# Empty 2U rack case for a server built from standard PC parts

**Who it is for**
- Small system builders who assemble servers from ordinary ATX parts for shared racks.
- About 3,000 a year.

**What goes in**
- ATX board, 305 x 244 mm, or microATX, with 65 mm clear above it.
- Seven low-profile PCIe cards.
- One ATX PS/2 power supply, 150 x 86 x 140 mm.
- Six 3.5-inch drives. No hot swap.

**Fit**
- EIA-310 19-inch rack, two units. Carried on side rails or a shelf.
- At most 600 mm behind the rack's mounting face and, when shut, 50 mm in front of it.
- At most 6.5 kg empty, without top cover. The cover is a separate job; leave it a flush seat.

**Use**
- Rear mains entry, IEC 60320 C14, 250 V, 10 A. Earth path 0.1 ohm at most. Some customers will want another inlet; that must not change a large piece.
- Front: power, reset, two USB 3.0 ports, power and disk lamps. Only a key holder may reach the buttons and ports; the lamps stay visible.
- Dust is kept out, and the filter can be cleaned from the aisle without tools while the server runs.
- Anything that opens at the front must clear a like unit directly below, and bear a 50 N hand when open.
- The case is drawn out from the front, with up to 200 N.

**Load and heat**
- 12 kg of parts; the floor sags 1 mm at most.
- 250 W carried off front to rear, with the air warming by 15 K at most.
- No air opening may pass a 6 mm rod.

**Cost**
- Factory cost about €90, ready for the builder's own parts.
- At most €15,000 for dedicated tools.

---

Positions are in mm: x from the middle, positive to the right as seen from the rear; y forward from the rear face; z up from the underside.

## What the brief comes down to

- **Space:** a 2U case may be about 88 high. Three stacked drives, the supply or an 80 mm fan each nearly fill that, so they stand beside or behind one another.
- **Heat:** 250 W / (1.2 kg/m³ x 1,005 J/kgK x 15 K) = 14 l/s.
- **Pull:** 200 N on two handles, 100 N each.
- **Floor:** 12 kg is about 120 N.

## Fitting a long board and a tall supply into 2U

**1. The supply goes to the front left corner.** The usual place is beside the board at the rear. The body is 430 wide, which leaves 10 a side for rails in a 450 rack opening, and 427.6 inside. Board and supply need 305 + 150 = 455, or 445 with the supply turned. So the supply sits in front, and an internal cord brings it mains from the rear inlet.

**2. Two cages of three drives stand beside it.** Hanging drives over the board would shorten the case, but a 26 mm drive leaves less than 50 of the 75.6 above the board, and the brief wants 65. In front of the board, the cages start at y = 340, the fans fill 475 to 500, and the front wall's face is at 520.

**3. The card seat is recessed.** A card's tab runs 11 back from its seat. On a flush rear wall the tabs would stick out. The slot frame puts the seat at y = 16.2, so the tabs end at 5.2, inside the case.

## A sheet thin enough to lift

**4. The tub is one folded piece of 1.2 mm galvanised steel.** Floor and sides need no joints, and the zinc needs no later plating. With its long sides held, the floor sags F L³ / 384 E I = 120 x 430³ / (384 x 210,000 x 75) = 1.6 mm, and more if they tilt. Sheet of 1.6 mm would bring that to about 0.7, but adds 1.0 kg to the tub alone and takes the case from 5.7 to 6.7 kg. I keep 1.2 mm, with which a full case wants a shelf. For side rails the floor must get a folded cross rib between board and drives, its height to be worked out within the 0.8 kg in hand.

**5. The sides step in by 1.4 near the top** so the cover's skirt lies flush. Four notches take its pins, and it slides 10 to lock.

## Moving 14 litres a second

**6. Three 80 mm fans.** A 92 mm fan is too high. Four 60 mm fans fit the same 241 mm width, but have only three quarters of the disc area.

**7. The fans are boxed in.** Their bracket is a channel against the front wall, so they draw from the front slots and not from their own outlet. A flange on the supply bracket runs to 2.7 from the fans' outlet plane and keeps their air out of the space before the supply.

**8. The rear outlets set the limit.** Wall vents, recess vents and perforated slot covers give 32 cm². At 14 l/s and a flow coefficient of 0.6 they cost about 32 Pa, nearly all of the fans' 35 Pa. Even with all slot covers in place and the supply's own fan to help, fans of 2,600 rpm fall just short.

## A locked front that opens in a crowded rack

**9. A door hinged at the bottom.** Hinged at the side, it would swing 420 into the aisle; at the bottom it reaches 83 at most from the mounting face. It carries the foam filter, so one key gives access to filter, buttons and ports. A quarter-turn cam reaches 12 behind the front wall.

**10. It opens 115 degrees.** At 90 degrees the foam would lie at z = 16.7, in front of USB openings that start at 10.9. At 115 it lies below them, and the door clears a like unit's closed door by 6. The floor's front edge is the stop.

**11. Handles of 10 mm rod** stand 38 from the ears. The ears are 2 mm steel, because the handle screws' countersinks are 1.5 deep and must lie flush against the rack.

## Mains and service

**12. The inlet has its own small plate,** so another inlet changes only that. The earth core is bonded to a stud in the floor, and wave washers on bare metal earth the door.

**13. Cages and supply bracket slide on floor studs** and are held by nuts, undone from above. The bracket has one side screw as well. Each cage's right foot slips under a hook lanced from the floor.

**14. Five of the board posts screw out,** so none stands under a board that has no hole for it.

## Making 3,000 a year with €15,000 of tools

A press die for the tub could use up the whole tool budget. The large sheet pieces are therefore turret-punched with stock tools and folded on a press brake. Only the slot covers, at 21,000 a year, earn a progressive die.

- **Tub, rear wall, slot frame, supply and fan brackets:** 1.2 mm DX51D, punched, cut edges brushed, folded. Bend radius is one thickness. Threads are extruded collars: for M3, 2.3 with the sheet, about a nut's height.
- **Inlet plate and drive cages:** same sheet, punched and tumbled; the cages are also folded.
- **Front wall and door:** same sheet, then black powder, with threads and earth faces masked.
- **Slot covers:** 0.8 mm galvanised steel, one bend.
- **Ears:** 2 mm galvanised steel, laser-cut, folded, countersunk.
- **Handles:** S235 rod, bent, drilled and tapped, powder-coated.
- **Filter:** open-cell foam, cut with a steel-rule die.
- **Control board:** 1.6 mm FR4, with ports, buttons and lamps soldered on; ports and lamps aren't in the model yet.
- **Bought:** fans, lock, inlet, C13 cord socket, clinched standoffs and studs, screws, ties, grommet.

## Order of assembly

1. Press standoffs, studs and post bases into the tub; screw in the posts.
2. Fit inlet plate, slot frame, covers and inlet to the rear wall; screw the wall into the tub and bond the earth.
3. Screw in the control board. Lay cord and leads along the left wall and set the supply bracket over them.
4. Screw the handles to the ears and set the ears in the tub.
5. Fit lock and filter to the door, then fan bracket, door and fans to the front wall. Slide it in and screw it through sides, ears and floor.
6. Slide in the cages, put on their nuts, and tie and stow the leads.

## Check against the brief

- **Rack fit:** met. 482.6 over the ears, 88 high.
- **Depth:** met. 526 behind the mounting face including the inlet, 40 in front when shut.
- **Mass:** met. 5.7 kg.
- **Contents:** met at nominal sizes, with 75.6 clear above the board. The 86 mm supply exactly fills the height under the cover, with no play, so its fit is to be tested with real units. One with its fan in the 150 x 140 face can't draw air there: the buyer must say whether units that draw through the end will do, or the layout must change. Board and card-screw offsets are to be checked against the ATX and PCIe standards before release.
- **Cover seat:** met for a cover of 0.8 sheet. The sides' top flanges lie only 0.8 below the front wall's top, so a thicker one would stand proud.
- **Floor sag:** missed on side rails, calculated at 1.6 mm or more against 1. Until the floor has its rib, a full load needs a shelf.
- **Heat:** missed by the case fans alone, estimated at 11 l/s and 19 K with six drives. With the supply's fan, 13.5 l/s and 15.4 K, still just over. Fans of 3,500 rpm, not 2,600, must bring 11 x 3,500 / 2,600 = 14.8 l/s and 14 K, though louder; to be tested. Seven cards displace the slot covers and with them 22 of the 32 cm² of outlet, which such fans cannot make up: the wall above the I/O recess and the recess's roof must be opened by as much, and the test run with all seven cards. Front to rear is missed by the supply, which blows its own air out at the front. Turning it needs a new layout, so the buyer must say whether this will do.
- **Air openings:** met by all vents and slots; the widest is 4.8. Missed at two places where a slanted rod can slip in: at the left end of the I/O recess the side flange stops 7 below the roof, and above its right end nothing closes the side of the card recess. The slot frame must close both. With the door open, a finger can also reach a running fan through the cam's 32 x 17 opening; that fan needs a wire guard. A rod then also passes the front wall's left lower corner, open by 14 x 18 beside the door's lug; a plate must close it.
- **Key access:** met against fingers only. A thin rod can press the buttons through the door's lowest slots and lamp holes, where the foam is cut away, and through the 4 mm gap under the door. The door must be solid wherever the wall behind it is solid round them, and a fence round the buttons must reach from the wall almost to the door, with the foam cut back so that a finger has room inside it.
- **Visible lamps:** not shown. Wall and door have 4 mm holes in line, but through both a lamp behind the wall shows only within about 16 degrees of straight ahead. Light guides must bring it to the door's face.
- **Filter without tools:** met with the server off: the key opens the door and the foam pulls out by hand. With it running, this waits for the fan guard.
- **Dust:** to be tested. The foam covers every air slot in the front wall, but leaves gaps at the wall's lower corners, which foam pads must close.
- **Clearance below:** met, 6 mm.
- **50 N on the open door:** to be tested. The stop is only 6.8 from the pivot, so it sees 50 x 73.5 / 6.8 = 540 N. The door is no shelf.
- **200 N pull:** met by calculation. The ear sees about 30 MPa at its screw holes, the handle 16 MPa, and each M3 side screw 50 N. The ears' DX51D breaks at 270 MPa or more; the handles' S235 yields at 235.
- **10 A mains and 0.1 ohm earth:** to be tested.
- **Other inlets:** met by the separate plate.
- **Cost:** not costed; the €90 and the €15,000 both need quotes before release. Stock punches, pre-galvanised sheet and a single progressive die serve it. Brushing the large pieces' edges is handwork that adds to it.

I also accept that no fan is spare, that the cages must come out to reach drives and fan screws, and that on a bench the front must overhang the edge for the door to open.

The model that follows has none of these changes yet. Its release waits for all of them, for the checks, tests and quotes named above and for the buyer's answers on the supply.

design.py (build123d, millimetres) builds the pieces and their assembly, and ends with product, the parts list, where each made piece names the folder of its shop programs. Its other words: bodies: what moves as one, the first standing still; joins: how the copies of a body hold; joints: a tree, each at 0 in the pose drawn; after: joints that move first; holds_by: the pair that keeps a setting, or hand, or load; lifted: off the floor for this move; stops: copies that meet at the end of a range; cables: drawn only; order: each copy with the way it comes from, and how far; show: about six seconds of the product at work; edge: stands at a table's edge; in_place: wound, tied or threaded where it sits; carries: the load of its use; yearly: how many are made in a year; spec: the ratings, loads, sizes and flows of such a product; tools: tool points with their payload. Part 1 of 2:

FILE: design.py
"""2U rackmount ATX server chassis, lid off. x = 0 is its middle, y = 0 its rear face."""
from collections import Counter, defaultdict
from math import cos, radians, sin, sqrt

from build123d import *


# Sheet; every inside bend radius is one thickness
T = 1.2
MID, BEND = T / 2, 2 * T                     # middle of the sheet; a bend's reach from the outside
RELIEF = 1.5                                 # slot beside a flange that ends inside a blank
EDGE_BREAK = 0.2                             # brushed onto the cut edges of pieces too large for the tumbler
M3, M4, COLLAR_H = 3, 4, 1.1                 # threads; an extruded collar, which with the sheet is as high as a nut
SINK_D, SINK_HOLE = 5.5, 3.8                 # seat of an M3 undercut flat head
BRIDGE = (16, 2.5, 2.5)                      # lanced bridge: length, width, rise
UP, DOWN, LEFT, RIGHT, FORWARD, BACK = (0, 0, 1), (0, 0, -1), (-1, 0, 0), (1, 0, 0), (0, 1, 0), (0, -1, 0)
SIDES = (-1, 1)

# Tub
HALF, DEPTH, HEIGHT = 215, 520, 88
INSIDE, WALL_H, TUB_END = HALF - T, 87.2, 516
SILL_RIB = 5                                 # the sides run on this high beside the sill, and carry its corners
STEP_Z, STEP = 71.5, 1.4                     # the sides step in for the lid's skirt
STEP_RUN = 5                                 # long enough to lie on a brake die
RIM_X, RIM_Y = 206.6, (10.5, 500)            # top flanges
LID_NOTCH_Y, LID_NOTCH_W, LID_SLIDE, LID_NOTCH_Z = (80, 271), 6, 10, (79, 83)
LID_SCREW = (447, 81)
RAIL_Y, RAIL_Z, RAIL_COLLAR_H = (87, 177, 377, 456), 26, 1.3  # collars, tapped for the rails' M4x6 screws
REAR_SCREWS = [(10, 12), (10, 55)]           # y, z on each side
EAR_SCREWS = [(496, 14), (496, 61)]
FRONT_FOOT_SCREWS = [(s * x, 509) for s in SIDES for x in (69, 186)]
STUD_H, STUD_SLOT = 12, 3.6                  # clinched M3 studs: cages and supply bracket are undone from above
EARTH, EARTH_D = (-190, 45), 4               # earth stud
TIE_X, TIE_Y = -204.5, (290, 370)            # the cord and the harness are tied here
FLEX_SCREW = (-48, 328)                      # seat for a short supply's rear angle
SSD_HOLES = (61.72, 76.6)                    # SFF-8201, 2.5-inch drive

IO_Y, STANDOFF_D, STANDOFF_H = 15, 5.4, 10
ATX_A = (188.5, IO_Y + T + 12.27)            # from the slot frame's inner face, on which I/O shield and card brackets seat
ATX_HOLES = [(0, 0), (124.46, 0), (281.94, 22.86)] + [(dx, dy) for dy in (154.94, 227.33) for dx in (0, 124.46, 281.94)]
SMALL_BOARD_HOLES = [(78.74, 0), (58.42, 154.94), (78.74, 154.94), (78.74, 175.26), (78.74, 227.33)]
STANDOFFS, POSTS = ([(ATX_A[0] - dx, ATX_A[1] + dy) for dx, dy in board] for board in (ATX_HOLES, SMALL_BOARD_HOLES))
POST_BASE, POST_FLATS = (4.2, 4), 5          # posts screw out of their clinched bases under a board that has no hole for them
CLINCH_HOLES = (STANDOFF_D, POST_BASE[0], M3, EARTH_D)  # left square: clinched parts grip the metal at their rims
IO_W, IO_H, IO_RIGHT, IO_BOTTOM = 158.75, 44.45, ATX_A[0] - 131.98, STANDOFF_H + 1.57 - 3.81

# Rear wall
REAR_FLANGE, REAR_RIM, REAR_FLANGE_Z = 20, 10, (4.2, 70)
WINDOW_X, WINDOW_Z = (-105, 207), (7.5, 60)  # the sill lies just under the ATX I/O opening
CARD_WINDOW_X, CARD_WINDOW_TOP = 62, 81      # leaves a web under the top bend
RIM_GAP, NARROW_RIM = (60, 206.5), 4.3       # the top flange narrows to let the cards' tabs pass
REAR_FOOT, REAR_FOOT_SCREW = (-122, 18), (-135, 12)  # foot on the floor
LEDGE, LEDGE_HOLES, LEDGE_HOLE_Y = 11, (-95, 35, 165), 7.5
VENT_D, VENT_AT, VENT_PITCH, VENT_COUNT = 4.2, (-207, 76.5), (7.5, -4), (11, 4)
SUPPLY_OPENING = [(-208, -110, 29, 53), (-202, -117.5, 7.5, 29)]
PLATE_SCREWS = [(-192, 58), (-115, 58), (-206.5, 8.5), (-113, 8.5)]
FRAME_SCREWS = [(-89, 68), (25, 68)]

# Inlet plate, for an IEC 60320 C14 inlet
PLATE = (-211, -108, 4, 62)
INLET, INLET_CUTOUT, INLET_FLANGE = (-168, 23.5), (27.5, 20), 3
INLET_SCREWS = [(INLET[0] + s * 20, INLET[1]) for s in SIDES]

# Slot frame and PCIe low-profile covers
FRAME_X, FRAME_TOP, FRAME_FOOT = (-114.5, INSIDE - T), 75, 30
FRAME_STEP_X, SHELF_X, SHELF_Z = (-106.5, 58), 59.5, 83.1
FRAME_FLANGE_Z = [(13, 53), (6, 70)]         # the right flange takes the side screws
FRAME_FOOT_SCREWS, STANDOFF_NOTCH = [(x, 23) for x in (-86, 41, 168)], 8  # foot on the floor
STEP_VENT_D, STEP_VENTS = 4.5, [(x, IO_Y / 2 + T) for x in range(-99, 52, 6)]  # in the roof of the I/O recess
SLOTS, SLOT_PITCH, FIRST_SLOT = 7, 20.32, ATX_A[0] - 117.6
SLOT_X = [FIRST_SLOT + i * SLOT_PITCH for i in range(SLOTS)]
SLOT_W, SLOT_Z = 14, (13.5, 76.5)
KEEPER_Z = 8.4                               # bridges that hold the tongues
COVER_T, COVER_W, COVER_H = 0.8, 18.42, 79.2
COVER_SCREW = (COVER_W / 2, -6.35)           # PCIe low-profile bracket: in line with the edge away from the I/O opening
TAB_X, TAB_END, TAB_STEPS = (-6.7, 12.4), -11, (-1.4, -1.8)  # the tab is set over to the screw's side
SLOT_SCREWS = [(x + COVER_SCREW[0], IO_Y + T + COVER_SCREW[1]) for x in SLOT_X]
TONGUE_W, TONGUE_H, COVER_NOTCH = 10.2, 6.5, 4.4
COVER_VENT_D, COVER_VENT_PITCH = 4.8, 3.6
COVER_VENTS = [(-2.5 * (-1) ** i, -9.3 - i * COVER_VENT_PITCH) for i in range(17)]

# Drive cages, for SFF-8301 3.5-inch drives
CAGE_X, CAGE_Y = (26, 151), 340
CAGE_W, CAGE_L, CAGE_H, CAGE_FOOT = 104.6, 117, 85.2, 9
CAGE_STUDS, CAGE_SLIDE = [(-CAGE_W / 2 - 5.5, y) for y in (42, 80)], 5  # the left foot slides forward on two studs
HOOK, HOOK_ROOT = (4, 9, 2.6), (CAGE_W / 2 + 3.5, CAGE_L + 3.5)  # the right foot under a floor hook: width, length, rise
HOOKS = [(x + HOOK_ROOT[0], CAGE_Y + HOOK_ROOT[1]) for x in CAGE_X]
CAGE_HOLE_D = 20
CAGE_HOLES = [(0, CAGE_L / 2)] + [(a * SSD_HOLES[0] / 2, CAGE_L / 2 + b * SSD_HOLES[1] / 2) for a in SIDES for b in SIDES]
DRIVE_HOLE_D, DRIVE_HOLE_Y, DRIVE_HOLE_Z = 4, (7.5, 49.1, 109.1), (7.3, 35.3, 63.3)
SHELF_TAB, SHELF_TAB_Y = (34, 5), (29, 80)
SHELF_TAB_Z = [z - 6.35 - MID for z in DRIVE_HOLE_Z[1:]]
SSD_SEATS = [(x, CAGE_Y + CAGE_L / 2) for x in CAGE_X] + [(-160, 110), (-160, 220)]

# Supply bracket, for an ATX PS/2 unit of 150 x 86
PSU_Y, PSU_LEFT, PSU_EDGE, PSU_RIM, PSU_FLANGE = 456, -194.6, -38.5, 9, 14
PSU_HOLE_D = 4                               # four ATX holes for either way up
PSU_HOLES = [(PSU_LEFT + x, T + z) for x, z in [(6, 80), (30, 80), (120, 80), (144, 80), (144, 16), (144, 6), (30, 6), (6, 6), (6, 70)]]
PSU_WINDOW = [(-183.5, 10.6), (-56.5, 10.6), (-56.5, 17), (-51, 22.5), (-51, 71.8), (-57, 77.8), (-183.5, 77.8)]
PSU_NOTCHES = [(-50, 30), (-50, 58.5)]
PSU_FOOT_X, PSU_FOOT_Y, PSU_FLANGE_Z = (-155, -48), 485, (35, 70)
PSU_STUDS, PSU_SIDE_SCREW = [(-140, 479), (-55, 479)], (464, 61)
PSU_SLIDE, PSU_BOTTOM = 7.5, 2.8             # it slides out from under the tub's top flange, over the cage's foot
BAFFLE_Y = 472.3                             # the right flange parts the fans' outlet from the supply's
CABLE_WAY, RAIL_NOTCH = (-198, 18), (-207, 6)  # open lower corner, and room for a rail screw above it
GROMMET_WALL, GROMMET_LAP, GROMMET_GAP = 1, 3, 0.9

# Ears: EIA-310, rack 19 2U
EAR_T, PANEL_W, RACK_PITCH, RACK_Z, RACK_SLOT = 2, 482.6, 465.1, (21.8, 66.25), (10, 6.6)
EAR_CORNER, EAR_HEEL = 4, 217
EAR_TONGUE, EAR_NECK = (488, SILL_RIB + 0.5, 70), 508  # inside the tub; the heel passes over the sill's rib
HANDLE_X, HANDLE_SPAN, HANDLE_D, HANDLE_REACH, HANDLE_R = 224, 64, 10, 33, 15
HANDLE_Z = [HEIGHT / 2 + s * HANDLE_SPAN / 2 for s in SIDES]
HANDLE_THREAD, HANDLE_DRILL = 8, (3.3, 10.5)
HANDLE_SINK_D, HANDLE_SINK_HOLE = 7.5, 4.5   # seat of an M4 undercut flat head

# Front wall
FRONT_HALF, FRONT_IN = INSIDE - EAR_T - 0.1, DEPTH - T
FRONT_FLANGE_Y, FRONT_FLANGE_Z, FRONT_FOOT_Y = 489, (4.2, 85), 502
LIP_Y, LIP_DROP = (500.5, 510), 1.4          # the lid's front edge lies over this lip
AIR_SLOT, AIR_PITCH, AIR_Z = (20, 3), 23, range(14, 75, 6)
WIDE_SLOT = (20, 4.4)                        # before the fans and in the door
SHORT_SLOT, SHORT_SLOTS = 8.5, [(-103.5, 20), (-103.5, 32)]
PANEL_AREA = (-HALF, -108, 0, 34)            # solid round the buttons and ports
LUG_Y, LUG_TOP, LUG_NOTCH = 532, 17.5, (196, 19)  # door pivots
PIVOT, PIVOT_HOLE = (527, 9.5), 5.4
PIVOT_D, PIVOT_SHOULDER, PIVOT_THREAD = 5, 2, 4
PIVOT_GAP = 0.6                              # a wave washer between bare faces brakes and earths the door
CAM_OPENING = (-9, 23, 60, 77)               # the lock's cam passes here

# Fan bracket and 80 mm fans
FAN, FAN_DEPTH, FAN_HOLES, FAN_OPENING = 80, 25, 71.5, 76
FAN_X, FAN_Y, FAN_Z = (4.5, 85, 165.5), 500, 43.5
FAN_SCREWS = [(x + a * FAN_HOLES / 2, FAN_Z + b * FAN_HOLES / 2) for x in FAN_X for a in SIDES for b in SIDES]
BRACKET_X, BRACKET_Z, BRACKET_LEG_Z, BRACKET_FOOT = (-39, 209), (1.6, 85), (4, 85), 10.5  # it boxes in the fans' inlet
BRACKET_SCREWS = [(x, z) for x in (BRACKET_X[0] + 6.5, BRACKET_X[1] - 6.5) for z in (26, 62)]

# Door, filter and lock
DOOR_HALF, DOOR_Y, DOOR_Z = FRONT_HALF - T - PIVOT_GAP, 533, (5.5, 83)
DOOR_STOP = 115                              # at this angle it lies on the floor's front edge, clear of the unit below
SILL_Y = PIVOT[0] + (DOOR_Y - PIVOT[0] - (PIVOT[1] - T) * sin(radians(DOOR_STOP))) / cos(radians(DOOR_STOP))
LOCK_Z, LOCK_D, LOCK_FLATS, CAM_T, CAM_REACH = 68, 12, 10.5, 1.5, 20
LOCK_L = 15                                  # from the door's face to the cam, which clears the wall by 0.8
CLIP, CLIP_RISE, CLIP_X, CLIP_ROOT = (10, 8), 60, (-100, -5, 90, 185), 8
FILTER_T = 12                                # fills the door and bears on the front wall round its slots
FILTER_HALF, FILTER_Z, FILTER_CORNER = 207, (10.5, 82), 3
FILTER_LOCK_NOTCH, FILTER_PANEL_NOTCH = (10, 58), (-110, 24)

# Control board
BOARD_T, BOARD_X, BOARD_Y, BOARD_Z = 1.6, (-198, -115), (486, 518), STANDOFF_H
BOARD_TOP = BOARD_Z + BOARD_T
BOARD_SCREWS, BOARD_HOLE = [(-172, 498), (-122, 498)], 3.2
USB_X, USB_Z, USB_OPENING = (-186, -158), BOARD_TOP + 3.5, (15.6, 8.4)  # USB 3.0 Type A
LED_X, LED_Z, LED_HOLE = (-145, -139.5), BOARD_TOP + 2, 4
BUTTONS, BUTTON_Z = [(-131.5, 512), (-121.5, 514)], BOARD_TOP + 4  # reset, sunk in the wall; power, standing out
BUTTON_D, BUTTON_HOLE, BUTTON_TRAVEL = 6, 7.6, 0.3
USB_HEADER_Y, PANEL_HEADER = 490.5, (-137, 490.5)

# Loose plugs on the floor: x, y, heading
C13_AT = (-72, 383, -38)
FAN_PLUGS = [(-72, 231, 165), (-78, 213, 165), (-81, 199, 180)]
PANEL_PLUGS = [(9, 164, 62), (19, 164, 50), (10, 145, 28), (-12, 116, 10)]
USB_PLUG = (55, 132, 24)


def across(y):
    """The plane of an end wall, with x and z as its axes; its normal points to the rear."""
    return Plane.XZ.offset(-y)


def span(u0, u1, v0, v1, mode=Mode.ADD):
    """A rectangle between limits, in the open sketch."""
    with Locations(((u0 + u1) / 2, (v0 + v1) / 2)):
        Rectangle(abs(u1 - u0), abs(v1 - v0), mode=mode)


def holes(d, places, mode=Mode.SUBTRACT):
    with Locations(*places):
        Circle(d / 2, mode=mode)


def folded(plane, corners, start, end, t=T):
    """Sheet folded at the corners of its middle line, from start to end along the plane's normal."""
    with BuildPart() as strip:
        with BuildSketch(plane.offset(start)):
            with BuildLine():
                FilletPolyline(*corners, radius=1.5 * t)
            trace(line_width=t)
        extrude(amount=end - start)
    return strip.part


def rod(d, z0, z1, mode=Mode.ADD):
    with Locations((0, 0, (z0 + z1) / 2)):
        Cylinder(d / 2, abs(z1 - z0), mode=mode)


def stud_slots(places, slide):
    """Slots that let studs at these places move by slide, in the open sketch."""
    with Locations(*places):
        SlotCenterPoint(Vector(slide) / 2, (0, 0), STUD_SLOT)


def collars(way, places, d=M3, high=COLLAR_H):
    """Extruded and tapped collars that rise from the face at these places."""
    with Locations(*[Plane(p, z_dir=way) for p in places]):
        rod(d + T, 0, high)
        rod(d, -T, high, Mode.SUBTRACT)
        with Locations((0, 0, EDGE_BREAK / 2 - T)):  # the punch draws in the mouth
            Cone(d / 2 + EDGE_BREAK, d / 2, EDGE_BREAK, mode=Mode.SUBTRACT)


def countersinks(way, places, d=SINK_D, hole=SINK_HOLE, t=T):
    """Countersunk holes whose mouths lie at these places and look along way."""
    with Locations(*[Plane(p, z_dir=way) for p in places]):
        Cone(hole / 2, d / 2, (d - hole) / 2, align=(Align.CENTER, Align.CENTER, Align.MAX), mode=Mode.SUBTRACT)
        rod(hole, -t, 0, Mode.SUBTRACT)


def bridges(way, along, places):
    """Lanced bridges that rise along way; the places lie on the sheet's far face."""
    length, width, rise = BRIDGE
    for lift, mode in ((T, Mode.ADD), (0, Mode.SUBTRACT)):
        with BuildSketch(*[Plane(Vector(way) * lift + p, x_dir=along, z_dir=Vector(along).cross(Vector(way))) for p in places]) as side:
            Trapezoid(length, rise, 45, align=(Align.CENTER, Align.MIN))
        extrude(side.sketch, amount=width / 2, both=True, mode=mode)


def hooks(roots):
    """Tabs lanced from the floor, which step up at 45 degrees and point to the rear."""
    width, length, rise = HOOK
    tip, mitre = rise * (sqrt(2) - 1) - length, MID * (sqrt(2) - 1)
    planes = [Plane((x, y, 0), x_dir=FORWARD, z_dir=RIGHT) for x, y in roots]
    with BuildSketch(*planes) as opening:
        span(-length, 0, 0, T)
    extrude(opening.sketch, amount=width / 2, both=True, mode=Mode.SUBTRACT)
    with BuildSketch(*planes) as side:
        Polygon((mitre, 0), (mitre, T), (mitre - rise, rise + T), (tip, rise + T), (tip, rise), (-mitre - rise, rise), (-mitre, 0), align=None)
    extrude(side.sketch, amount=width / 2, both=True)


def deburred(piece, square_holes=()):
    """A punched piece after brushing, with its cut edges broken on both faces; holes of the sizes given stay square."""
    meeting, rims = Counter(v for edge in piece.edges() for v in edge.vertices()), []
    for face in piece.faces():               # outline, windows and holes: faces one thickness wide
        edges = [e for e in face.edges() if abs(e.length - T) > 0.001]
        if abs(face.area - T * sum(e.length for e in edges) / 2) < 0.01 and all(meeting[v] < 4 for v in face.vertices()):
            rims += [e for e in edges if not (e.is_closed and round(2 * e.radius, 2) in square_holes)]
    piece, normals = chamfer(rims, EDGE_BREAK), defaultdict(list)
    for face in piece.faces():               # straight edges of lances and bridges, and of flanges that meet in a corner
        for edge in face.edges().filter_by(GeomType.LINE):
            normals[edge].append(face.normal_at(edge @ 0.5))
    side = EDGE_BREAK * sqrt(2)
    return piece - [Plane(e @ 0.5, x_dir=e % 0, z_dir=n[0] + n[-1]) * Box(e.length, side, side)
                    for e, n in normals.items() if e.length > BEND and (e % 0).dot(n[0].cross(n[-1])) > 0.99]


def air_slots(rows, solid):
    """Middles of the staggered air slots that miss the areas which stay solid."""
    a, b = WIDE_SLOT[0] / 2, WIDE_SLOT[1] / 2
    grid = [((i - (-1) ** AIR_Z.index(z) / 4) * AIR_PITCH, z) for z in rows for i in range(-8, 9)]
    return [(x, z) for x, z in grid if not any(x0 - a < x < x1 + a and z0 - b < z < z1 + b for x0, x1, z0, z1 in solid)]


FRONT_SLOTS = air_slots(AIR_Z, [PANEL_AREA, (CAM_OPENING[0] - 2, CAM_OPENING[1] + 2, LOCK_Z - CAM_REACH, HEIGHT),
                                (LUG_NOTCH[0] - 2, HALF, 0, LUG_NOTCH[1] + 2), *[(x - 4, x + 4, z, z) for x, z in BRACKET_SCREWS]])
SUPPLY_SLOTS, FAN_SLOTS = [p for p in FRONT_SLOTS if p[0] < BRACKET_X[0]], [p for p in FRONT_SLOTS if p[0] > BRACKET_X[0]]
DOOR_SLOTS = air_slots(AIR_Z[1:], [(-LOCK_D, LOCK_D, LOCK_Z - 9, HEIGHT)])
REAR_VENTS = [(VENT_AT[0] + (i + j % 2 / 2) * VENT_PITCH[0], VENT_AT[1] + j * VENT_PITCH[1])
              for j in range(VENT_COUNT[1]) for i in range(VENT_COUNT[0])]
FLOOR_SCREWS = [REAR_FOOT_SCREW] + FRAME_FOOT_SCREWS + FRONT_FOOT_SCREWS
STUDS = PSU_STUDS + [(x + dx, CAGE_Y + dy) for x in CAGE_X for dx, dy in CAGE_STUDS]
SPARE_SINKS = [FLEX_SCREW] + [(x + a * SSD_HOLES[0] / 2, y + b * SSD_HOLES[1] / 2) for x, y in SSD_SEATS for a in SIDES for b in SIDES]
SIDE_SCREWS = {-1: REAR_SCREWS + EAR_SCREWS + [PSU_SIDE_SCREW], 1: REAR_SCREWS + EAR_SCREWS}

def make_tub():
    x, top = HALF - MID, WALL_H - MID
    side = [(x, MID), (x, STEP_Z), (x - STEP, STEP_Z + STEP_RUN), (x - STEP, top), (RIM_X, top)]
    with BuildPart() as tub:
        add(folded(Plane.XZ, [(-u, v) for u, v in reversed(side)] + side, -SILL_Y, -T))
        with BuildSketch(Plane.YZ):          # cut through both sides
            span(0, RIM_Y[0], WALL_H - BEND, HEIGHT)
            span(RIM_Y[1], DEPTH, STEP_Z - RELIEF, HEIGHT)
            span(TUB_END, SILL_Y, SILL_RIB, HEIGHT)  # leaves the sill, which is the door's stop
            for y in LID_NOTCH_Y:
                span(y, y + LID_NOTCH_W + LID_SLIDE, *LID_NOTCH_Z)
        extrude(amount=HALF, both=True, mode=Mode.SUBTRACT)
        with BuildSketch(Plane.XY.offset(LID_NOTCH_Z[0])):  # mouths of the lid notches
            for s in SIDES:
                for y in LID_NOTCH_Y:
                    span(s * (RIM_X + 2.5), s * HALF, y, y + LID_NOTCH_W)
        extrude(amount=HEIGHT, mode=Mode.SUBTRACT)
        with BuildSketch():
            holes(STANDOFF_D, STANDOFFS + BOARD_SCREWS, Mode.ADD)
            holes(POST_BASE[0], POSTS, Mode.ADD)
            holes(M3, STUDS, Mode.ADD)
            holes(EARTH_D, [EARTH], Mode.ADD)
        extrude(amount=T, mode=Mode.SUBTRACT)
        countersinks(DOWN, [(x, y, 0) for x, y in FLOOR_SCREWS + SPARE_SINKS])
        bridges(UP, FORWARD, [(TIE_X, y, 0) for y in TIE_Y])
        hooks(HOOKS)
        for s in SIDES:
            countersinks((s, 0, 0), [(s * HALF, y, z) for y, z in SIDE_SCREWS[s]])
            collars((-s, 0, 0), [(s * (INSIDE - STEP), *LID_SCREW)])
            collars((-s, 0, 0), [(s * INSIDE, y, RAIL_Z) for y in RAIL_Y], M4, RAIL_COLLAR_H)
    return tub.part


def make_rear_wall():
    edge, top, sill = INSIDE - BEND, WALL_H - BEND, WINDOW_Z[0] - BEND
    with BuildPart() as wall:
        with BuildSketch(across(0)):
            span(-edge, edge, T + BEND, top)
            span(REAR_FOOT[0] + RELIEF, edge, T, T + BEND)
            span(REAR_FOOT[0], REAR_FOOT[0] + RELIEF, T, T + BEND + 0.6, Mode.SUBTRACT)
            span(*WINDOW_X, sill, WINDOW_Z[1], Mode.SUBTRACT)
            span(CARD_WINDOW_X, WINDOW_X[1], sill, CARD_WINDOW_TOP, Mode.SUBTRACT)
            for x in (WINDOW_X[0], WINDOW_X[1] - RELIEF):
                span(x, x + RELIEF, sill - 0.8, sill, Mode.SUBTRACT)
            for part in SUPPLY_OPENING:
                span(*part, Mode.SUBTRACT)
            holes(VENT_D, REAR_VENTS)
        extrude(amount=-T)
        add(folded(Plane.YZ, [(MID, 5), (MID, T + MID), (REAR_FOOT[1], T + MID)], -edge, REAR_FOOT[0]))
        collars(UP, [(*REAR_FOOT_SCREW, 2 * T)])
        add(folded(Plane.YZ, [(MID, top - 1), (MID, WALL_H - MID), (REAR_RIM, WALL_H - MID)], -edge, edge))
        with BuildSketch(Plane.XY.offset(WALL_H)):
            span(*RIM_GAP, NARROW_RIM, REAR_RIM)
        extrude(amount=-T, mode=Mode.SUBTRACT)
        ledge = WINDOW_Z[0] - MID
        add(folded(Plane.YZ, [(MID, sill - 1), (MID, ledge), (LEDGE, ledge)], WINDOW_X[0] + RELIEF, WINDOW_X[1] - RELIEF))
        with Locations(*[(x, LEDGE_HOLE_Y, ledge) for x in LEDGE_HOLES]):
            rod(M3, -T, T, Mode.SUBTRACT)
        for s in SIDES:
            x = s * (INSIDE - MID)
            add(folded(Plane.XY, [(s * (edge - 1), MID), (x, MID), (x, REAR_FLANGE)], *REAR_FLANGE_Z))
        collars(RIGHT, [(T - INSIDE, *p) for p in REAR_SCREWS])
        with BuildSketch(Plane.YZ.offset(INSIDE)):  # the right screws pass on into the slot frame
            holes(SINK_HOLE, REAR_SCREWS, Mode.ADD)
        extrude(amount=-T, mode=Mode.SUBTRACT)
        countersinks(BACK, [(x, 0, z) for x, z in PLATE_SCREWS + FRAME_SCREWS])
    return wall.part


def make_inlet_plate():
    with BuildPart() as plate:
        with BuildSketch(across(T)):
            span(*PLATE)
            with Locations(INLET):
                Rectangle(*INLET_CUTOUT, mode=Mode.SUBTRACT)
        extrude(amount=-T)
        collars(FORWARD, [(x, 2 * T, z) for x, z in PLATE_SCREWS + INLET_SCREWS])
    return plate.part


def make_slot_frame():
    y, (left, right) = IO_Y + MID, (FRAME_X[0] + BEND, FRAME_X[1] - BEND)
    step = WINDOW_Z[1] + T - BEND
    with BuildPart() as frame:
        with BuildSketch(across(IO_Y)):
            span(left, right, T + BEND, step)
            span(SHELF_X, right, step, SHELF_Z - BEND)
            for x0, x1 in ((left, FRAME_STEP_X[0]), (FRAME_STEP_X[1], SHELF_X)):
                span(x0, x1, step - 1.5, step, Mode.SUBTRACT)
            span(IO_RIGHT - IO_W, IO_RIGHT, IO_BOTTOM, IO_BOTTOM + IO_H, Mode.SUBTRACT)
            for x in SLOT_X:
                span(x - SLOT_W / 2, x + SLOT_W / 2, *SLOT_Z, Mode.SUBTRACT)
        extrude(amount=-T)
        add(folded(Plane.YZ, [(y, 5), (y, T + MID), (FRAME_FOOT, T + MID)], left, right))
        z = WINDOW_Z[1] + MID
        add(folded(Plane.YZ, [(y, step - 1), (y, z), (T + MID, z), (T + MID, FRAME_TOP)], *FRAME_STEP_X))
        with BuildSketch(Plane.XY.offset(WINDOW_Z[1])):
            holes(STEP_VENT_D, STEP_VENTS, Mode.ADD)
        extrude(amount=T, mode=Mode.SUBTRACT)
        add(folded(Plane.YZ, [(y, SHELF_Z - 4), (y, SHELF_Z - MID), (T + 0.3, SHELF_Z - MID)], SHELF_X, right))
        for s, x, (z0, z1) in zip(SIDES, (left, right), FRAME_FLANGE_Z):
            add(folded(Plane.XY, [(x - s, y), (x + s * (BEND - MID), y), (x + s * (BEND - MID), 2 * T + 0.3)], z0, z1))
        with BuildSketch(Plane.XY.offset(T)):  # the foot passes round the rear standoffs
            with Locations(*[(x, y + 1) for x, y in STANDOFFS + POSTS if y < FRAME_FOOT]):
                Rectangle(STANDOFF_NOTCH, STANDOFF_NOTCH + 2)
        extrude(amount=T, mode=Mode.SUBTRACT)
        bridges(FORWARD, RIGHT, [(x, IO_Y, KEEPER_Z) for x in SLOT_X])
        collars(UP, [(x, y, 2 * T) for x, y in FRAME_FOOT_SCREWS])
        collars(FORWARD, [(x, 2 * T, z) for x, z in FRAME_SCREWS])
        collars(LEFT, [(FRAME_X[1] - T, *p) for p in REAR_SCREWS])
        collars(DOWN, [(*p, SHELF_Z - T) for p in SLOT_SCREWS])
    return frame.part


def make_slot_cover():
    """Origin: where the face's outside meets the tab's underside."""
    t, tip = COVER_T, COVER_T - COVER_H
    with BuildPart() as cover:
        add(folded(Plane.YZ, [(t / 2, tip), (t / 2, t / 2), (TAB_END, t / 2)], -COVER_W / 2, COVER_W / 2, t))
        with BuildSketch(across(0)):
            a, b = TONGUE_W / 2, COVER_W / 2
            Polygon((a, tip), (b, tip), (b, tip + TONGUE_H + b - a), (a, tip + TONGUE_H), align=None)
            mirror(about=Plane.YZ)
            holes(COVER_VENT_D, COVER_VENTS, Mode.ADD)
        extrude(amount=-t, mode=Mode.SUBTRACT)
        with BuildSketch():
            span(0, TAB_X[1], TAB_END, TAB_STEPS[1])
        extrude(amount=t)
        with BuildSketch():
            span(-b, TAB_X[0], TAB_END, TAB_STEPS[0])
            SlotCenterPoint((TAB_X[1], COVER_SCREW[1]), COVER_SCREW, COVER_NOTCH)
        extrude(amount=t, mode=Mode.SUBTRACT)
    return cover.part


def make_drive_cage():
    """Origin: on the floor, in the middle of the open rear end."""
    x, (tab_l, tab_w) = CAGE_W / 2 - MID, SHELF_TAB
    side = [(x, CAGE_H - MID), (x, MID), (CAGE_W / 2 + CAGE_FOOT, MID)]
    with BuildPart() as cage:
        add(folded(Plane.XZ, [(-u, v) for u, v in reversed(side)] + side, -CAGE_L, 0))
        with BuildSketch(Plane.XY.offset(CAGE_H)):
            holes(CAGE_HOLE_D, CAGE_HOLES, Mode.ADD)
        extrude(amount=-T, mode=Mode.SUBTRACT)
        with BuildSketch(Plane.YZ):
            holes(DRIVE_HOLE_D, [(y, z) for y in DRIVE_HOLE_Y for z in DRIVE_HOLE_Z], Mode.ADD)
            with Locations(*[(y, z + tab_w / 2) for y in SHELF_TAB_Y for z in SHELF_TAB_Z]):
                Rectangle(tab_l, tab_w)
        extrude(amount=CAGE_W, both=True, mode=Mode.SUBTRACT)
        with Locations(*[(s * (x + (MID - tab_w) / 2), y, z) for s in SIDES for y in SHELF_TAB_Y for z in SHELF_TAB_Z]):
            Box(tab_w + MID, tab_l, T)       # lanced shelves under the upper drives
        with BuildSketch():
            stud_slots(CAGE_STUDS, (0, CAGE_SLIDE))
        extrude(amount=T, mode=Mode.SUBTRACT)
    return cage.part


def make_supply_bracket():
    y, left, right, top = PSU_Y + MID, BEND - INSIDE, PSU_EDGE - BEND, WALL_H - BEND
    with BuildPart() as bracket:
        with BuildSketch(across(PSU_Y)):
            span(left, right, PSU_BOTTOM, top)
            span(left, CABLE_WAY[0], 0, CABLE_WAY[1], Mode.SUBTRACT)
            span(left, RAIL_NOTCH[0], RAIL_Z - RAIL_NOTCH[1] / 2, RAIL_Z + RAIL_NOTCH[1] / 2, Mode.SUBTRACT)
            span(left, 0.6 - RIM_X, top - 1, top, Mode.SUBTRACT)
            span(PSU_FOOT_X[0] - RELIEF, PSU_FOOT_X[1] + RELIEF, 0, T + BEND + 0.8, Mode.SUBTRACT)
            Polygon(*PSU_WINDOW, align=None, mode=Mode.SUBTRACT)
            holes(PSU_HOLE_D, PSU_HOLES + PSU_NOTCHES)
        extrude(amount=-T)
        add(folded(Plane.YZ, [(y, top - 0.3), (y, WALL_H - MID), (PSU_Y + PSU_RIM, WALL_H - MID)], 0.6 - RIM_X, right))
        add(folded(Plane.YZ, [(y, 5), (y, T + MID), (PSU_FOOT_Y, T + MID)], *PSU_FOOT_X))
        add(folded(Plane.XY, [(left + 1, y), (MID - INSIDE, y), (MID - INSIDE, PSU_Y + PSU_FLANGE)], *PSU_FLANGE_Z))
        add(folded(Plane.XY, [(right - 1, y), (PSU_EDGE - MID, y), (PSU_EDGE - MID, BAFFLE_Y)], PSU_BOTTOM, top - 0.6))
        with BuildSketch(Plane.XY.offset(T)):
            stud_slots(PSU_STUDS, (-PSU_SLIDE, 0))
        extrude(amount=T, mode=Mode.SUBTRACT)
        collars(RIGHT, [(T - INSIDE, *PSU_SIDE_SCREW)])
    return bracket.part


def make_front_wall():
    y, edge, top, (notch_x, notch_z) = DEPTH - MID, FRONT_HALF - BEND, HEIGHT - MID, LUG_NOTCH
    with BuildPart() as wall:
        with BuildSketch(across(DEPTH)):
            span(-notch_x, notch_x, T + BEND, notch_z)
            span(-edge, edge, notch_z, HEIGHT - BEND)
            with Locations(*SUPPLY_SLOTS):
                SlotOverall(*AIR_SLOT, mode=Mode.SUBTRACT)
            with Locations(*FAN_SLOTS):
                SlotOverall(*WIDE_SLOT, mode=Mode.SUBTRACT)
            with Locations(*SHORT_SLOTS):
                SlotOverall(SHORT_SLOT, AIR_SLOT[1], mode=Mode.SUBTRACT)
            span(*CAM_OPENING, Mode.SUBTRACT)
            with Locations(*[(x, USB_Z) for x in USB_X]):
                Rectangle(*USB_OPENING, mode=Mode.SUBTRACT)
            holes(LED_HOLE, [(x, LED_Z) for x in LED_X])
            holes(BUTTON_HOLE, [(x, BUTTON_Z) for x, _ in BUTTONS])
        extrude(amount=T)
        add(folded(Plane.YZ, [(y, 5), (y, T + MID), (FRONT_FOOT_Y, T + MID)], -notch_x, notch_x))
        add(folded(Plane.YZ, [(y, top - 3), (y, top), (LIP_Y[1], top), (LIP_Y[1] - STEP_RUN, top - LIP_DROP), (LIP_Y[0], top - LIP_DROP)], -edge, edge))
        for s in SIDES:
            x = s * (FRONT_HALF - MID)
            add(folded(Plane.XY, [(s * (edge - 1), y), (x, y), (x, FRONT_FLANGE_Y)], notch_z, FRONT_FLANGE_Z[1]))
            with BuildSketch(Plane.YZ.offset(x)):  # the flange's foot runs on as the door's lug
                span(FRONT_FLANGE_Y, DEPTH - BEND - 0.8, FRONT_FLANGE_Z[0], notch_z)
                span(FRONT_FLANGE_Y, LUG_Y, FRONT_FLANGE_Z[0], LUG_TOP)
                holes(PIVOT_HOLE, [PIVOT])
            extrude(amount=MID, both=True)
            collars((-s, 0, 0), [(s * (FRONT_HALF - T), *p) for p in EAR_SCREWS])
        collars(UP, [(*p, 2 * T) for p in FRONT_FOOT_SCREWS])
        countersinks(FORWARD, [(x, DEPTH, z) for x, z in BRACKET_SCREWS])
    return wall.part


def make_fan_bracket():
    y, foot = FAN_Y + MID, FRONT_IN - MID
    with BuildPart() as bracket:
        with BuildSketch(across(FAN_Y)):
            span(BRACKET_X[0] + BEND, BRACKET_X[1] - BEND, *BRACKET_Z)
            holes(FAN_OPENING, [(x, FAN_Z) for x in FAN_X])
        extrude(amount=-T)
        collars(FORWARD, [(x, FAN_Y + T, z) for x, z in FAN_SCREWS])
        for s, x in zip(SIDES, BRACKET_X):
            add(folded(Plane.XY, [(x - s * 3, y), (x - s * MID, y), (x - s * MID, foot), (x - s * BRACKET_FOOT, foot)], *BRACKET_LEG_Z))
        collars(BACK, [(x, FRONT_IN - T, z) for x, z in BRACKET_SCREWS])
    return bracket.part


def make_door():
    y, edge, (bottom, top) = DOOR_Y - MID, DOOR_HALF - BEND, DOOR_Z
    with BuildPart() as door:
        with BuildSketch(across(DOOR_Y)):
            span(-edge, edge, bottom, top - BEND)
            with Locations(*DOOR_SLOTS):
                SlotOverall(*WIDE_SLOT, mode=Mode.SUBTRACT)
            holes(LED_HOLE, [(x, LED_Z) for x in LED_X])
            with Locations(*[(x, CLIP_ROOT + CLIP[1] / 2) for x in CLIP_X]):
                Rectangle(*CLIP, mode=Mode.SUBTRACT)
        extrude(amount=T)
        with BuildSketch(across(DOOR_Y)):    # double-D hole of the lock
            with Locations((0, LOCK_Z)):
                Circle(LOCK_D / 2 + 0.2)
                Rectangle(LOCK_FLATS + 0.4, 2 * LOCK_D, mode=Mode.INTERSECT)
        extrude(amount=T, mode=Mode.SUBTRACT)
        with Locations(*[(x, y, CLIP_ROOT) for x in CLIP_X]):  # lanced tabs that bite the filter's lower edge
            Box(CLIP[0], T, CLIP[1], rotation=(CLIP_RISE, 0, 0), align=(Align.CENTER, Align.CENTER, Align.MIN))
        add(folded(Plane.YZ, [(y, top - 3), (y, top - MID), (DEPTH, top - MID)], -edge, edge))
        for s in SIDES:
            x = s * (DOOR_HALF - MID)
            add(folded(Plane.XY, [(s * (edge - 1), y), (x, y), (x, DEPTH + 0.5)], bottom, top - BEND - 0.6))
            collars((-s, 0, 0), [(s * (DOOR_HALF - T), *PIVOT)])
        with BuildSketch(Plane.YZ):          # cut corners of the side flanges
            Polygon((DEPTH, bottom), (DEPTH + 3, bottom), (DEPTH, bottom + 3), align=None)
        extrude(amount=HALF, both=True, mode=Mode.SUBTRACT)
    return door.part


def make_filter():
    with BuildPart() as foam:
        with BuildSketch(across(DOOR_Y - T)):
            span(-FILTER_HALF, FILTER_HALF, *FILTER_Z)
            span(-FILTER_LOCK_NOTCH[0], FILTER_LOCK_NOTCH[0], FILTER_LOCK_NOTCH[1], HEIGHT, Mode.SUBTRACT)
            span(-HALF, *FILTER_PANEL_NOTCH, 0, Mode.SUBTRACT)
            fillet(vertices(), FILTER_CORNER)
        extrude(amount=FILTER_T)
    return foam.part

def make_right_ear():
    x, y, (end, low, high) = INSIDE - EAR_T / 2, DEPTH - EAR_T / 2, EAR_TONGUE
    with BuildPart() as ear:
        add(folded(Plane.XY, [(x, end), (x, y), (PANEL_W / 2, y)], 0, HEIGHT, EAR_T))
        fillet(edges().filter_by(Axis.Y).group_by(Axis.X)[-1], EAR_CORNER)
        with BuildSketch(across(DEPTH)):
            span(0, EAR_HEEL, 0, low)
            with Locations(*[(RACK_PITCH / 2, z) for z in RACK_Z]):
                SlotOverall(*RACK_SLOT)
        extrude(amount=DEPTH - end, mode=Mode.SUBTRACT)
        with BuildSketch(Plane.YZ.offset(INSIDE)):
            span(end, EAR_NECK, high, HEIGHT)
            holes(SINK_HOLE, EAR_SCREWS, Mode.ADD)
        extrude(amount=-EAR_T, mode=Mode.SUBTRACT)
        countersinks(BACK, [(HANDLE_X, DEPTH - EAR_T, z) for z in HANDLE_Z], HANDLE_SINK_D, HANDLE_SINK_HOLE, EAR_T)
    return ear.part


def make_left_ear():
    return make_right_ear().mirror(Plane.YZ)


def make_handle():
    """Origin: on the ear, between the two feet."""
    z = HANDLE_SPAN / 2
    with BuildPart() as handle:
        with BuildLine(Plane.YZ):
            FilletPolyline((0, -z), (HANDLE_REACH, -z), (HANDLE_REACH, z), (0, z), radius=HANDLE_R)
        with BuildSketch(Plane((0, 0, -z), z_dir=FORWARD)):
            Circle(HANDLE_D / 2)
        sweep()
        with Locations(*[Plane((0, 0, s * z), z_dir=FORWARD) for s in SIDES]):
            rod(M4, 0, HANDLE_THREAD, Mode.SUBTRACT)
            rod(HANDLE_DRILL[0], 0, HANDLE_DRILL[1] - 1, Mode.SUBTRACT)
    return handle.part


def make_control_board():
    with BuildPart() as board:
        with BuildSketch():
            span(*BOARD_X, *BOARD_Y)
            holes(BOARD_HOLE, BOARD_SCREWS)
        extrude(amount=BOARD_T)
    return board.part


# Bought parts

def cross_recess(top, size):
    with Locations((0, 0, top)):
        for angle in (0, 90):
            Box(size, 0.25 * size, 0.6 * size, rotation=(0, 0, angle), mode=Mode.SUBTRACT)


def make_flat_screw(d=M3, length=6, head=SINK_D, neck=SINK_HOLE):
    """Undercut flat head; its top is z = 0."""
    with BuildPart() as screw:
        Cone(neck / 2, head / 2, (head - neck) / 2, align=(Align.CENTER, Align.CENTER, Align.MAX))
        rod(d, -length, 0)
        cross_recess(0, 0.85 * d)
    return screw.part


def make_pan_screw(d=M3, length=6, head=5.6, high=2.4, shoulder=0):
    with BuildPart() as screw:
        rod(head, 0, high)
        fillet(edges().sort_by(Axis.Z)[-1], high / 2)
        rod(d, -length, 0)
        if shoulder:
            rod(PIVOT_D, -shoulder, 0)
        cross_recess(high, 3)
    return screw.part


def make_ring(outside, bore, high):
    with BuildPart() as ring:
        rod(outside, 0, high)
        if bore:
            rod(bore, 0, high, Mode.SUBTRACT)
    return ring.part


def make_nut(flats, bore, high):
    with BuildPart() as nut:
        with BuildSketch():
            RegularPolygon(flats / 2, 6, major_radius=False)
            Circle(bore / 2, mode=Mode.SUBTRACT)
        extrude(amount=high)
    return nut.part


def make_flange_nut():
    with BuildPart() as nut:
        add(make_nut(5.5, M3, 3.7))
        add(make_ring(8, M3, 0.8))
    return nut.part


def make_post():
    with BuildPart() as post:
        add(make_nut(POST_FLATS, M3, STANDOFF_H - POST_BASE[1]))
        rod(M3, -POST_BASE[1], 1)
    return post.part


def make_grommet():
    """A U strip along both edges of the supply bracket's cable way."""
    (x, z), left = CABLE_WAY, BEND - INSIDE
    with BuildPart() as strip:
        for wall, thick, mode in ((GROMMET_WALL, GROMMET_GAP + 2 * GROMMET_WALL, Mode.ADD), (0, GROMMET_GAP, Mode.SUBTRACT)):
            with BuildSketch(across(PSU_Y + MID)):
                span(left, x + GROMMET_LAP, T + 0.3, z + GROMMET_LAP)
                span(left, x - wall, 0, z - wall, Mode.SUBTRACT)
            extrude(amount=thick / 2, both=True, mode=mode)
    return strip.part


def make_cable_tie():
    """Drawn shut; its strap lies on z = 0."""
    with BuildPart() as tie:
        with BuildSketch(Plane.XZ):
            with Locations((0, 8)):
                RectangleRounded(14, 16, 3)
                RectangleRounded(12, 14, 2, mode=Mode.SUBTRACT)
        extrude(amount=1.25, both=True)
        with Locations((0, 0, 17)):
            Box(4.5, 4.5, 4)
    return tie.part


def make_earth_lug():
    with BuildPart() as lug:
        with BuildSketch():
            Circle(4)
            span(0, 8, -2, 2)
            Circle(2.15, mode=Mode.SUBTRACT)
        extrude(amount=0.8)
        with Locations(Plane((7, 0, 2), z_dir=RIGHT)):
            rod(4.4, 0, 9)
    return lug.part


def make_fan_frame():
    """z = 0 is the intake face."""
    with BuildPart() as frame:
        with BuildSketch(Plane.XY, Plane.XY.offset(FAN_DEPTH - 4)):
            RectangleRounded(FAN, FAN, 4)
        extrude(amount=4)
        with GridLocations(FAN_HOLES, FAN_HOLES, 2, 2):  # closed corners bear the screws
            rod(8, 0, FAN_DEPTH)
            rod(4.3, 0, FAN_DEPTH, Mode.SUBTRACT)
        rod(FAN - 0.2, 0, FAN_DEPTH)
        rod(FAN_OPENING + 1, 0, FAN_DEPTH, Mode.SUBTRACT)
        with BuildSketch(Plane.XY.offset(FAN_DEPTH)):
            Circle(16)
            with PolarLocations(24, 4, 45):
                Rectangle(31, 3)
        extrude(amount=-2.5)
        rod(8, 8, FAN_DEPTH)
    return frame.part


def make_fan_rotor():
    with BuildPart() as rotor:
        with BuildSketch(Plane.YZ.offset(13)):  # blade root
            with Locations((0, 11.5)):
                Rectangle(19, 1.2, rotation=60)
        with BuildSketch(Plane.YZ.offset(35)):  # blade tip
            with Locations((0, 11.5)):
                Rectangle(27, 1.2, rotation=36)
        blade = loft(mode=Mode.PRIVATE)
        with PolarLocations(0, 7):
            add(blade)
        rod(32, 2, 21.5)
        rod(8.1, 7.9, 22, Mode.SUBTRACT)
    return rotor.part


def iec_outline(w, h, corner):
    """The keyed outline of IEC 60320 C13 and C14; the earth side is +y."""
    a, b = w / 2, h / 2
    Polygon((-a, -b), (a, -b), (a, b - corner), (a - corner, b), (corner - a, b), (-a, b - corner), align=None)


IEC_PINS = [(-7, -2), (7, -2), (0, 2)]       # live, neutral, earth
INLET_MOUTH, INLET_RECESS, INLET_BOOT = 9, 18, 32


def make_inlet():
    """z = 0 lies on the plate, +z is outside."""
    with BuildPart() as inlet:
        with BuildSketch():
            holes(10, [(-20, 0), (20, 0)], Mode.ADD)
            Rectangle(30, 21)
            make_hull()
        extrude(amount=INLET_FLANGE)
        with BuildSketch():
            RectangleRounded(30.5, 22, 2)
        extrude(amount=INLET_MOUTH)
        with BuildSketch():                  # body, and the cord's boot over its terminals
            RectangleRounded(INLET_CUTOUT[0] - 0.5, INLET_CUTOUT[1] - 0.5, 2)
        extrude(amount=-INLET_BOOT)
        chamfer(faces().sort_by(Axis.Z)[0].edges(), 1.5)
        with BuildSketch(Plane.XY.offset(INLET_MOUTH)):
            iec_outline(24.25, 16.3, 4.5)
        extrude(amount=-INLET_RECESS, mode=Mode.SUBTRACT)
        countersinks(UP, [(s * 20, 0, INLET_FLANGE) for s in SIDES], t=INLET_FLANGE)
    return inlet.part


def make_inlet_pin(length=13):
    with BuildPart() as pin:
        Box(2, 4, length, align=(Align.CENTER, Align.CENTER, Align.MIN))
        chamfer(faces().sort_by(Axis.Z)[-1].edges(), 0.6)
    return pin.part


def make_mains_socket():
    """Angled C13; it lies on z = 0 and its face is y = 0."""
    with BuildPart() as socket:
        with BuildSketch(Plane((0, 0, 10), x_dir=RIGHT, z_dir=BACK)):
            iec_outline(23, 15.8, 4.5)
        extrude(amount=-18)
        with Locations((0, 27, 10)):
            Box(28, 18, 20)
        fillet(edges(Select.LAST).filter_by(Axis.Y), 4)
        with Locations(Plane((-14, 27, 10), z_dir=LEFT)):  # ribbed strain relief
            rod(10, 0, 23)
            for i in range(4):
                rod(16 - i, 6 * i, 6 * i + 4)
        with Locations(*[(x, 0, 10 + z) for x, z in IEC_PINS]):
            Box(2.4, 34, 4.8, mode=Mode.SUBTRACT)
    return socket.part


def make_plug(length, width, high, ways):
    """A header plug that lies on z = 0; its lead enters at x = 0."""
    with BuildPart() as plug:
        Box(length, width, high, align=(Align.MIN, Align.CENTER, Align.MIN))
        chamfer(edges().filter_by(Axis.X), 0.3)
        with Locations((length, 0, high / 2)):
            with GridLocations(0, width / (ways + 0.2), 1, ways):
                Box(length, 1, 1, mode=Mode.SUBTRACT)
    return plug.part


def make_usb_plug():
    with BuildPart() as plug:
        with BuildSketch():
            Polygon((0, -5), (8, -11.5), (24, -11.5), (24, 11.5), (8, 11.5), (0, 5), align=None)
        extrude(amount=8)
        chamfer(edges().group_by(Axis.Z)[-1], 0.6)
        with Locations(*[(x, 0, 8) for x in (11, 15, 19)]):
            Box(1.5, 18, 1, mode=Mode.SUBTRACT)
    return plug.part


def make_switch():
    """Right-angle tactile switch; the plunger's axis is +y through the origin."""
    with BuildPart() as switch:
        Box(7, 4, 8, align=(Align.CENTER, Align.MAX, Align.CENTER))
        with Locations(Plane.XZ):
            rod(3.6, 0, 2, Mode.SUBTRACT)
    return switch.part


def make_button():
    with BuildPart() as button:
        with Locations(Plane((0, 0, 0), z_dir=FORWARD)):
            rod(BUTTON_D, 3, 7.5)
            fillet(edges().sort_by(Axis.Y)[-1], 0.8)
            rod(3.5, BUTTON_TRAVEL - 2, 3)
    return button.part


def make_lock_body():
    """z = 0 lies on the door, +z is outside."""
    with BuildPart() as body:
        with BuildSketch():
            Circle(LOCK_D / 2)
            Rectangle(LOCK_FLATS, LOCK_D, mode=Mode.INTERSECT)
        extrude(amount=0.1 - LOCK_L)
        Cone(8, 7, 2.5, align=(Align.CENTER, Align.CENTER, Align.MIN))
        rod(8.1, -LOCK_L, 2.5, Mode.SUBTRACT)
    return body.part


def make_lock_plug():
    with BuildPart() as plug:
        rod(8, -LOCK_L, 2.5)
        with Locations((0, 0, -LOCK_L)):
            Box(4.6, 4.6, 2 * CAM_T - 0.2)   # square drive of the cam
        rod(M3, -LOCK_L - CAM_T, 6 - LOCK_L, Mode.SUBTRACT)
        with Locations((0, 0, 2.5)):
            Box(5, 1.8, 18, mode=Mode.SUBTRACT)
    return plug.part


def make_key():
    with BuildPart() as key:
        with BuildSketch(Plane.XZ):
            span(-2.5, 2.5, -6.5, 8)
            holes(17, [(0, 14)], Mode.ADD)
            holes(4, [(0, 18)])
        extrude(amount=0.9, both=True)
    return key.part


def make_lock_cam():
    with BuildPart() as cam:
        with BuildSketch(Plane.XY.offset(-LOCK_L)):
            SlotCenterPoint((0, 2.5 - CAM_REACH / 2), (0, 0), 10)
            Rectangle(4.7, 4.7, mode=Mode.SUBTRACT)
        extrude(amount=-CAM_T)
    return cam.part


def at(point, way):
    """The place of a part whose +z looks along way."""
    return Plane(point, z_dir=way).location


def lying(x, y, heading):
    return Location((x, y, T), (0, 0, heading))


INLET_PLACE = Plane((INLET[0], T, INLET[1]), x_dir=LEFT, z_dir=BACK).location
LOCK_PLACE = Plane((0, DOOR_Y, LOCK_Z), x_dir=LEFT, z_dir=FORWARD).location
FAN_PLACES = [Plane((x, FAN_Y, FAN_Z), x_dir=RIGHT, z_dir=BACK).location for x in FAN_X]

if __name__ == "__main__":
    cover, cage, handle = make_slot_cover(), make_drive_cage(), make_handle()
    flat, pan, standoff = make_flat_screw(), make_pan_screw(), make_ring(STANDOFF_D, M3, STANDOFF_H)
    handle_screw = make_flat_screw(M4, 8, HANDLE_SINK_D, HANDLE_SINK_HOLE)
    fan_screw, pivot = make_pan_screw(length=30, head=7.5), make_pan_screw(M3, PIVOT_SHOULDER + PIVOT_THREAD, 8, 2, PIVOT_SHOULDER)
    fan, rotor, switch, button, pin = make_fan_frame(), make_fan_rotor(), make_switch(), make_button(), make_inlet_pin()
    fan_plug, panel_plug = make_plug(13, 10.5, 5, 4), make_plug(14, 5, 2.5, 2)
    base, post, tie = make_ring(POST_BASE[0], M3, POST_BASE[1]), make_post(), make_cable_tie()
    stud, nut, wave_washer = make_ring(M3, 0, STUD_H), make_flange_nut(), make_ring(10, 5.3, 0.5)
    assembly = Compound(children=[
        Location() * deburred(make_tub(), CLINCH_HOLES),  # Tub-1
        Location() * deburred(make_rear_wall()),  # Rear wall-1
        Location() * make_inlet_plate(),  # Inlet plate-1
        Location() * deburred(make_slot_frame()),  # Slot frame-1
        *[Pos(x, IO_Y + T, SHELF_Z) * cover for x in SLOT_X],  # Slot cover
        *[Pos(x, CAGE_Y, T) * cage for x in CAGE_X],  # Drive cage
        Location() * deburred(make_supply_bracket()),  # Supply bracket-1
        Location() * deburred(make_front_wall()),  # Front wall-1
        Location() * deburred(make_fan_bracket()),  # Fan bracket-1
        Location() * deburred(make_door()),  # Door-1
        Location() * make_filter(),  # Filter-1
        Location() * make_left_ear(),  # Left ear-1
        Location() * make_right_ear(),  # Right ear-1
        *[Pos(s * HANDLE_X, DEPTH, HEIGHT / 2) * handle for s in SIDES],  # Handle
        Pos(0, 0, BOARD_Z) * make_control_board(),  # Control board-1
        *[Pos(*p, BUTTON_Z) * switch for p in BUTTONS],  # Switch
        *[Pos(*p, BUTTON_Z) * button for p in BUTTONS],  # Button
        *[place * fan for place in FAN_PLACES],  # Fan frame
        *[place * rotor for place in FAN_PLACES],  # Fan rotor
        LOCK_PLACE * make_lock_body(),  # Lock body-1
        LOCK_PLACE * make_lock_plug(),  # Lock plug-1
        LOCK_PLACE * make_key(),  # Key-1
        LOCK_PLACE * make_lock_cam(),  # Lock cam-1
        at((0, DOOR_Y - T, LOCK_Z), BACK) * make_nut(15, LOCK_D, 3),  # Lock nut-1
        at((0, DOOR_Y - LOCK_L - CAM_T, LOCK_Z), BACK) * make_pan_screw(head=7, high=2),  # Cam screw-1
        INLET_PLACE * make_inlet(),  # Mains inlet-1
        *[INLET_PLACE * Pos(*p, INLET_MOUTH - INLET_RECESS) * pin for p in IEC_PINS[:2]],  # Inlet pin
        INLET_PLACE * Pos(*IEC_PINS[2], INLET_MOUTH - INLET_RECESS) * make_inlet_pin(16),  # Inlet earth pin-1
        lying(*C13_AT) * make_mains_socket(),  # Mains socket-1
        Pos(*EARTH) * make_ring(EARTH_D, 0, 10),  # Earth stud-1
        Pos(*EARTH, T) * make_ring(8, 4.3, 0.6),  # Toothed washer-1
        Location((*EARTH, T + 0.6), (0, 0, 20)) * make_earth_lug(),  # Earth lug-1
        Pos(*EARTH, T + 1.4) * make_nut(7, M4, 3.2),  # Earth nut-1
        *[lying(*p) * fan_plug for p in FAN_PLUGS],  # Fan plug
        *[lying(*p) * panel_plug for p in PANEL_PLUGS],  # Panel plug
        lying(*USB_PLUG) * make_usb_plug(),  # USB plug-1
        lying(*USB_PLUG) * Pos(24, 0, 0.4) * make_plug(7, 21, 7.2, 10),  # USB plug insulator-1
        Location() * make_grommet(),  # Edge grommet-1
        *[Pos(TIE_X, y, T) * tie for y in TIE_Y],  # Cable tie
        *[Pos(*p) * standoff for p in STANDOFFS + BOARD_SCREWS],  # Standoff
        *[Pos(*p) * base for p in POSTS],  # Post base
        *[Pos(*p, POST_BASE[1]) * post for p in POSTS],  # Post
        *[Pos(*p) * stud for p in STUDS],  # Floor stud
        *[Pos(*p, 2 * T) * nut for p in STUDS],  # Foot nut
        *[at((*p, 0), DOWN) * flat for p in FLOOR_SCREWS],  # Floor screw
        *[at((s * HALF, *p), (s, 0, 0)) * flat for s in SIDES for p in REAR_SCREWS],  # Side screw
        at((-HALF, *PSU_SIDE_SCREW), LEFT) * flat,  # Side screw-5
        *[at((x, 0, z), BACK) * flat for x, z in PLATE_SCREWS + FRAME_SCREWS],  # Rear screw
        *[at((x, T - INLET_FLANGE, z), BACK) * flat for x, z in INLET_SCREWS],  # Inlet screw
        *[at((s * HALF, *p), (s, 0, 0)) * flat for s in SIDES for p in EAR_SCREWS],  # Ear screw
        *[at((x, DEPTH, z), FORWARD) * flat for x, z in BRACKET_SCREWS],  # Bracket screw
        *[Pos(*p, SHELF_Z + COVER_T) * pan for p in SLOT_SCREWS],  # Cover screw
        *[Pos(*p, BOARD_TOP) * pan for p in BOARD_SCREWS],  # Board screw
        *[at((x, FAN_Y - FAN_DEPTH, z), BACK) * fan_screw for x, z in FAN_SCREWS],  # Fan screw
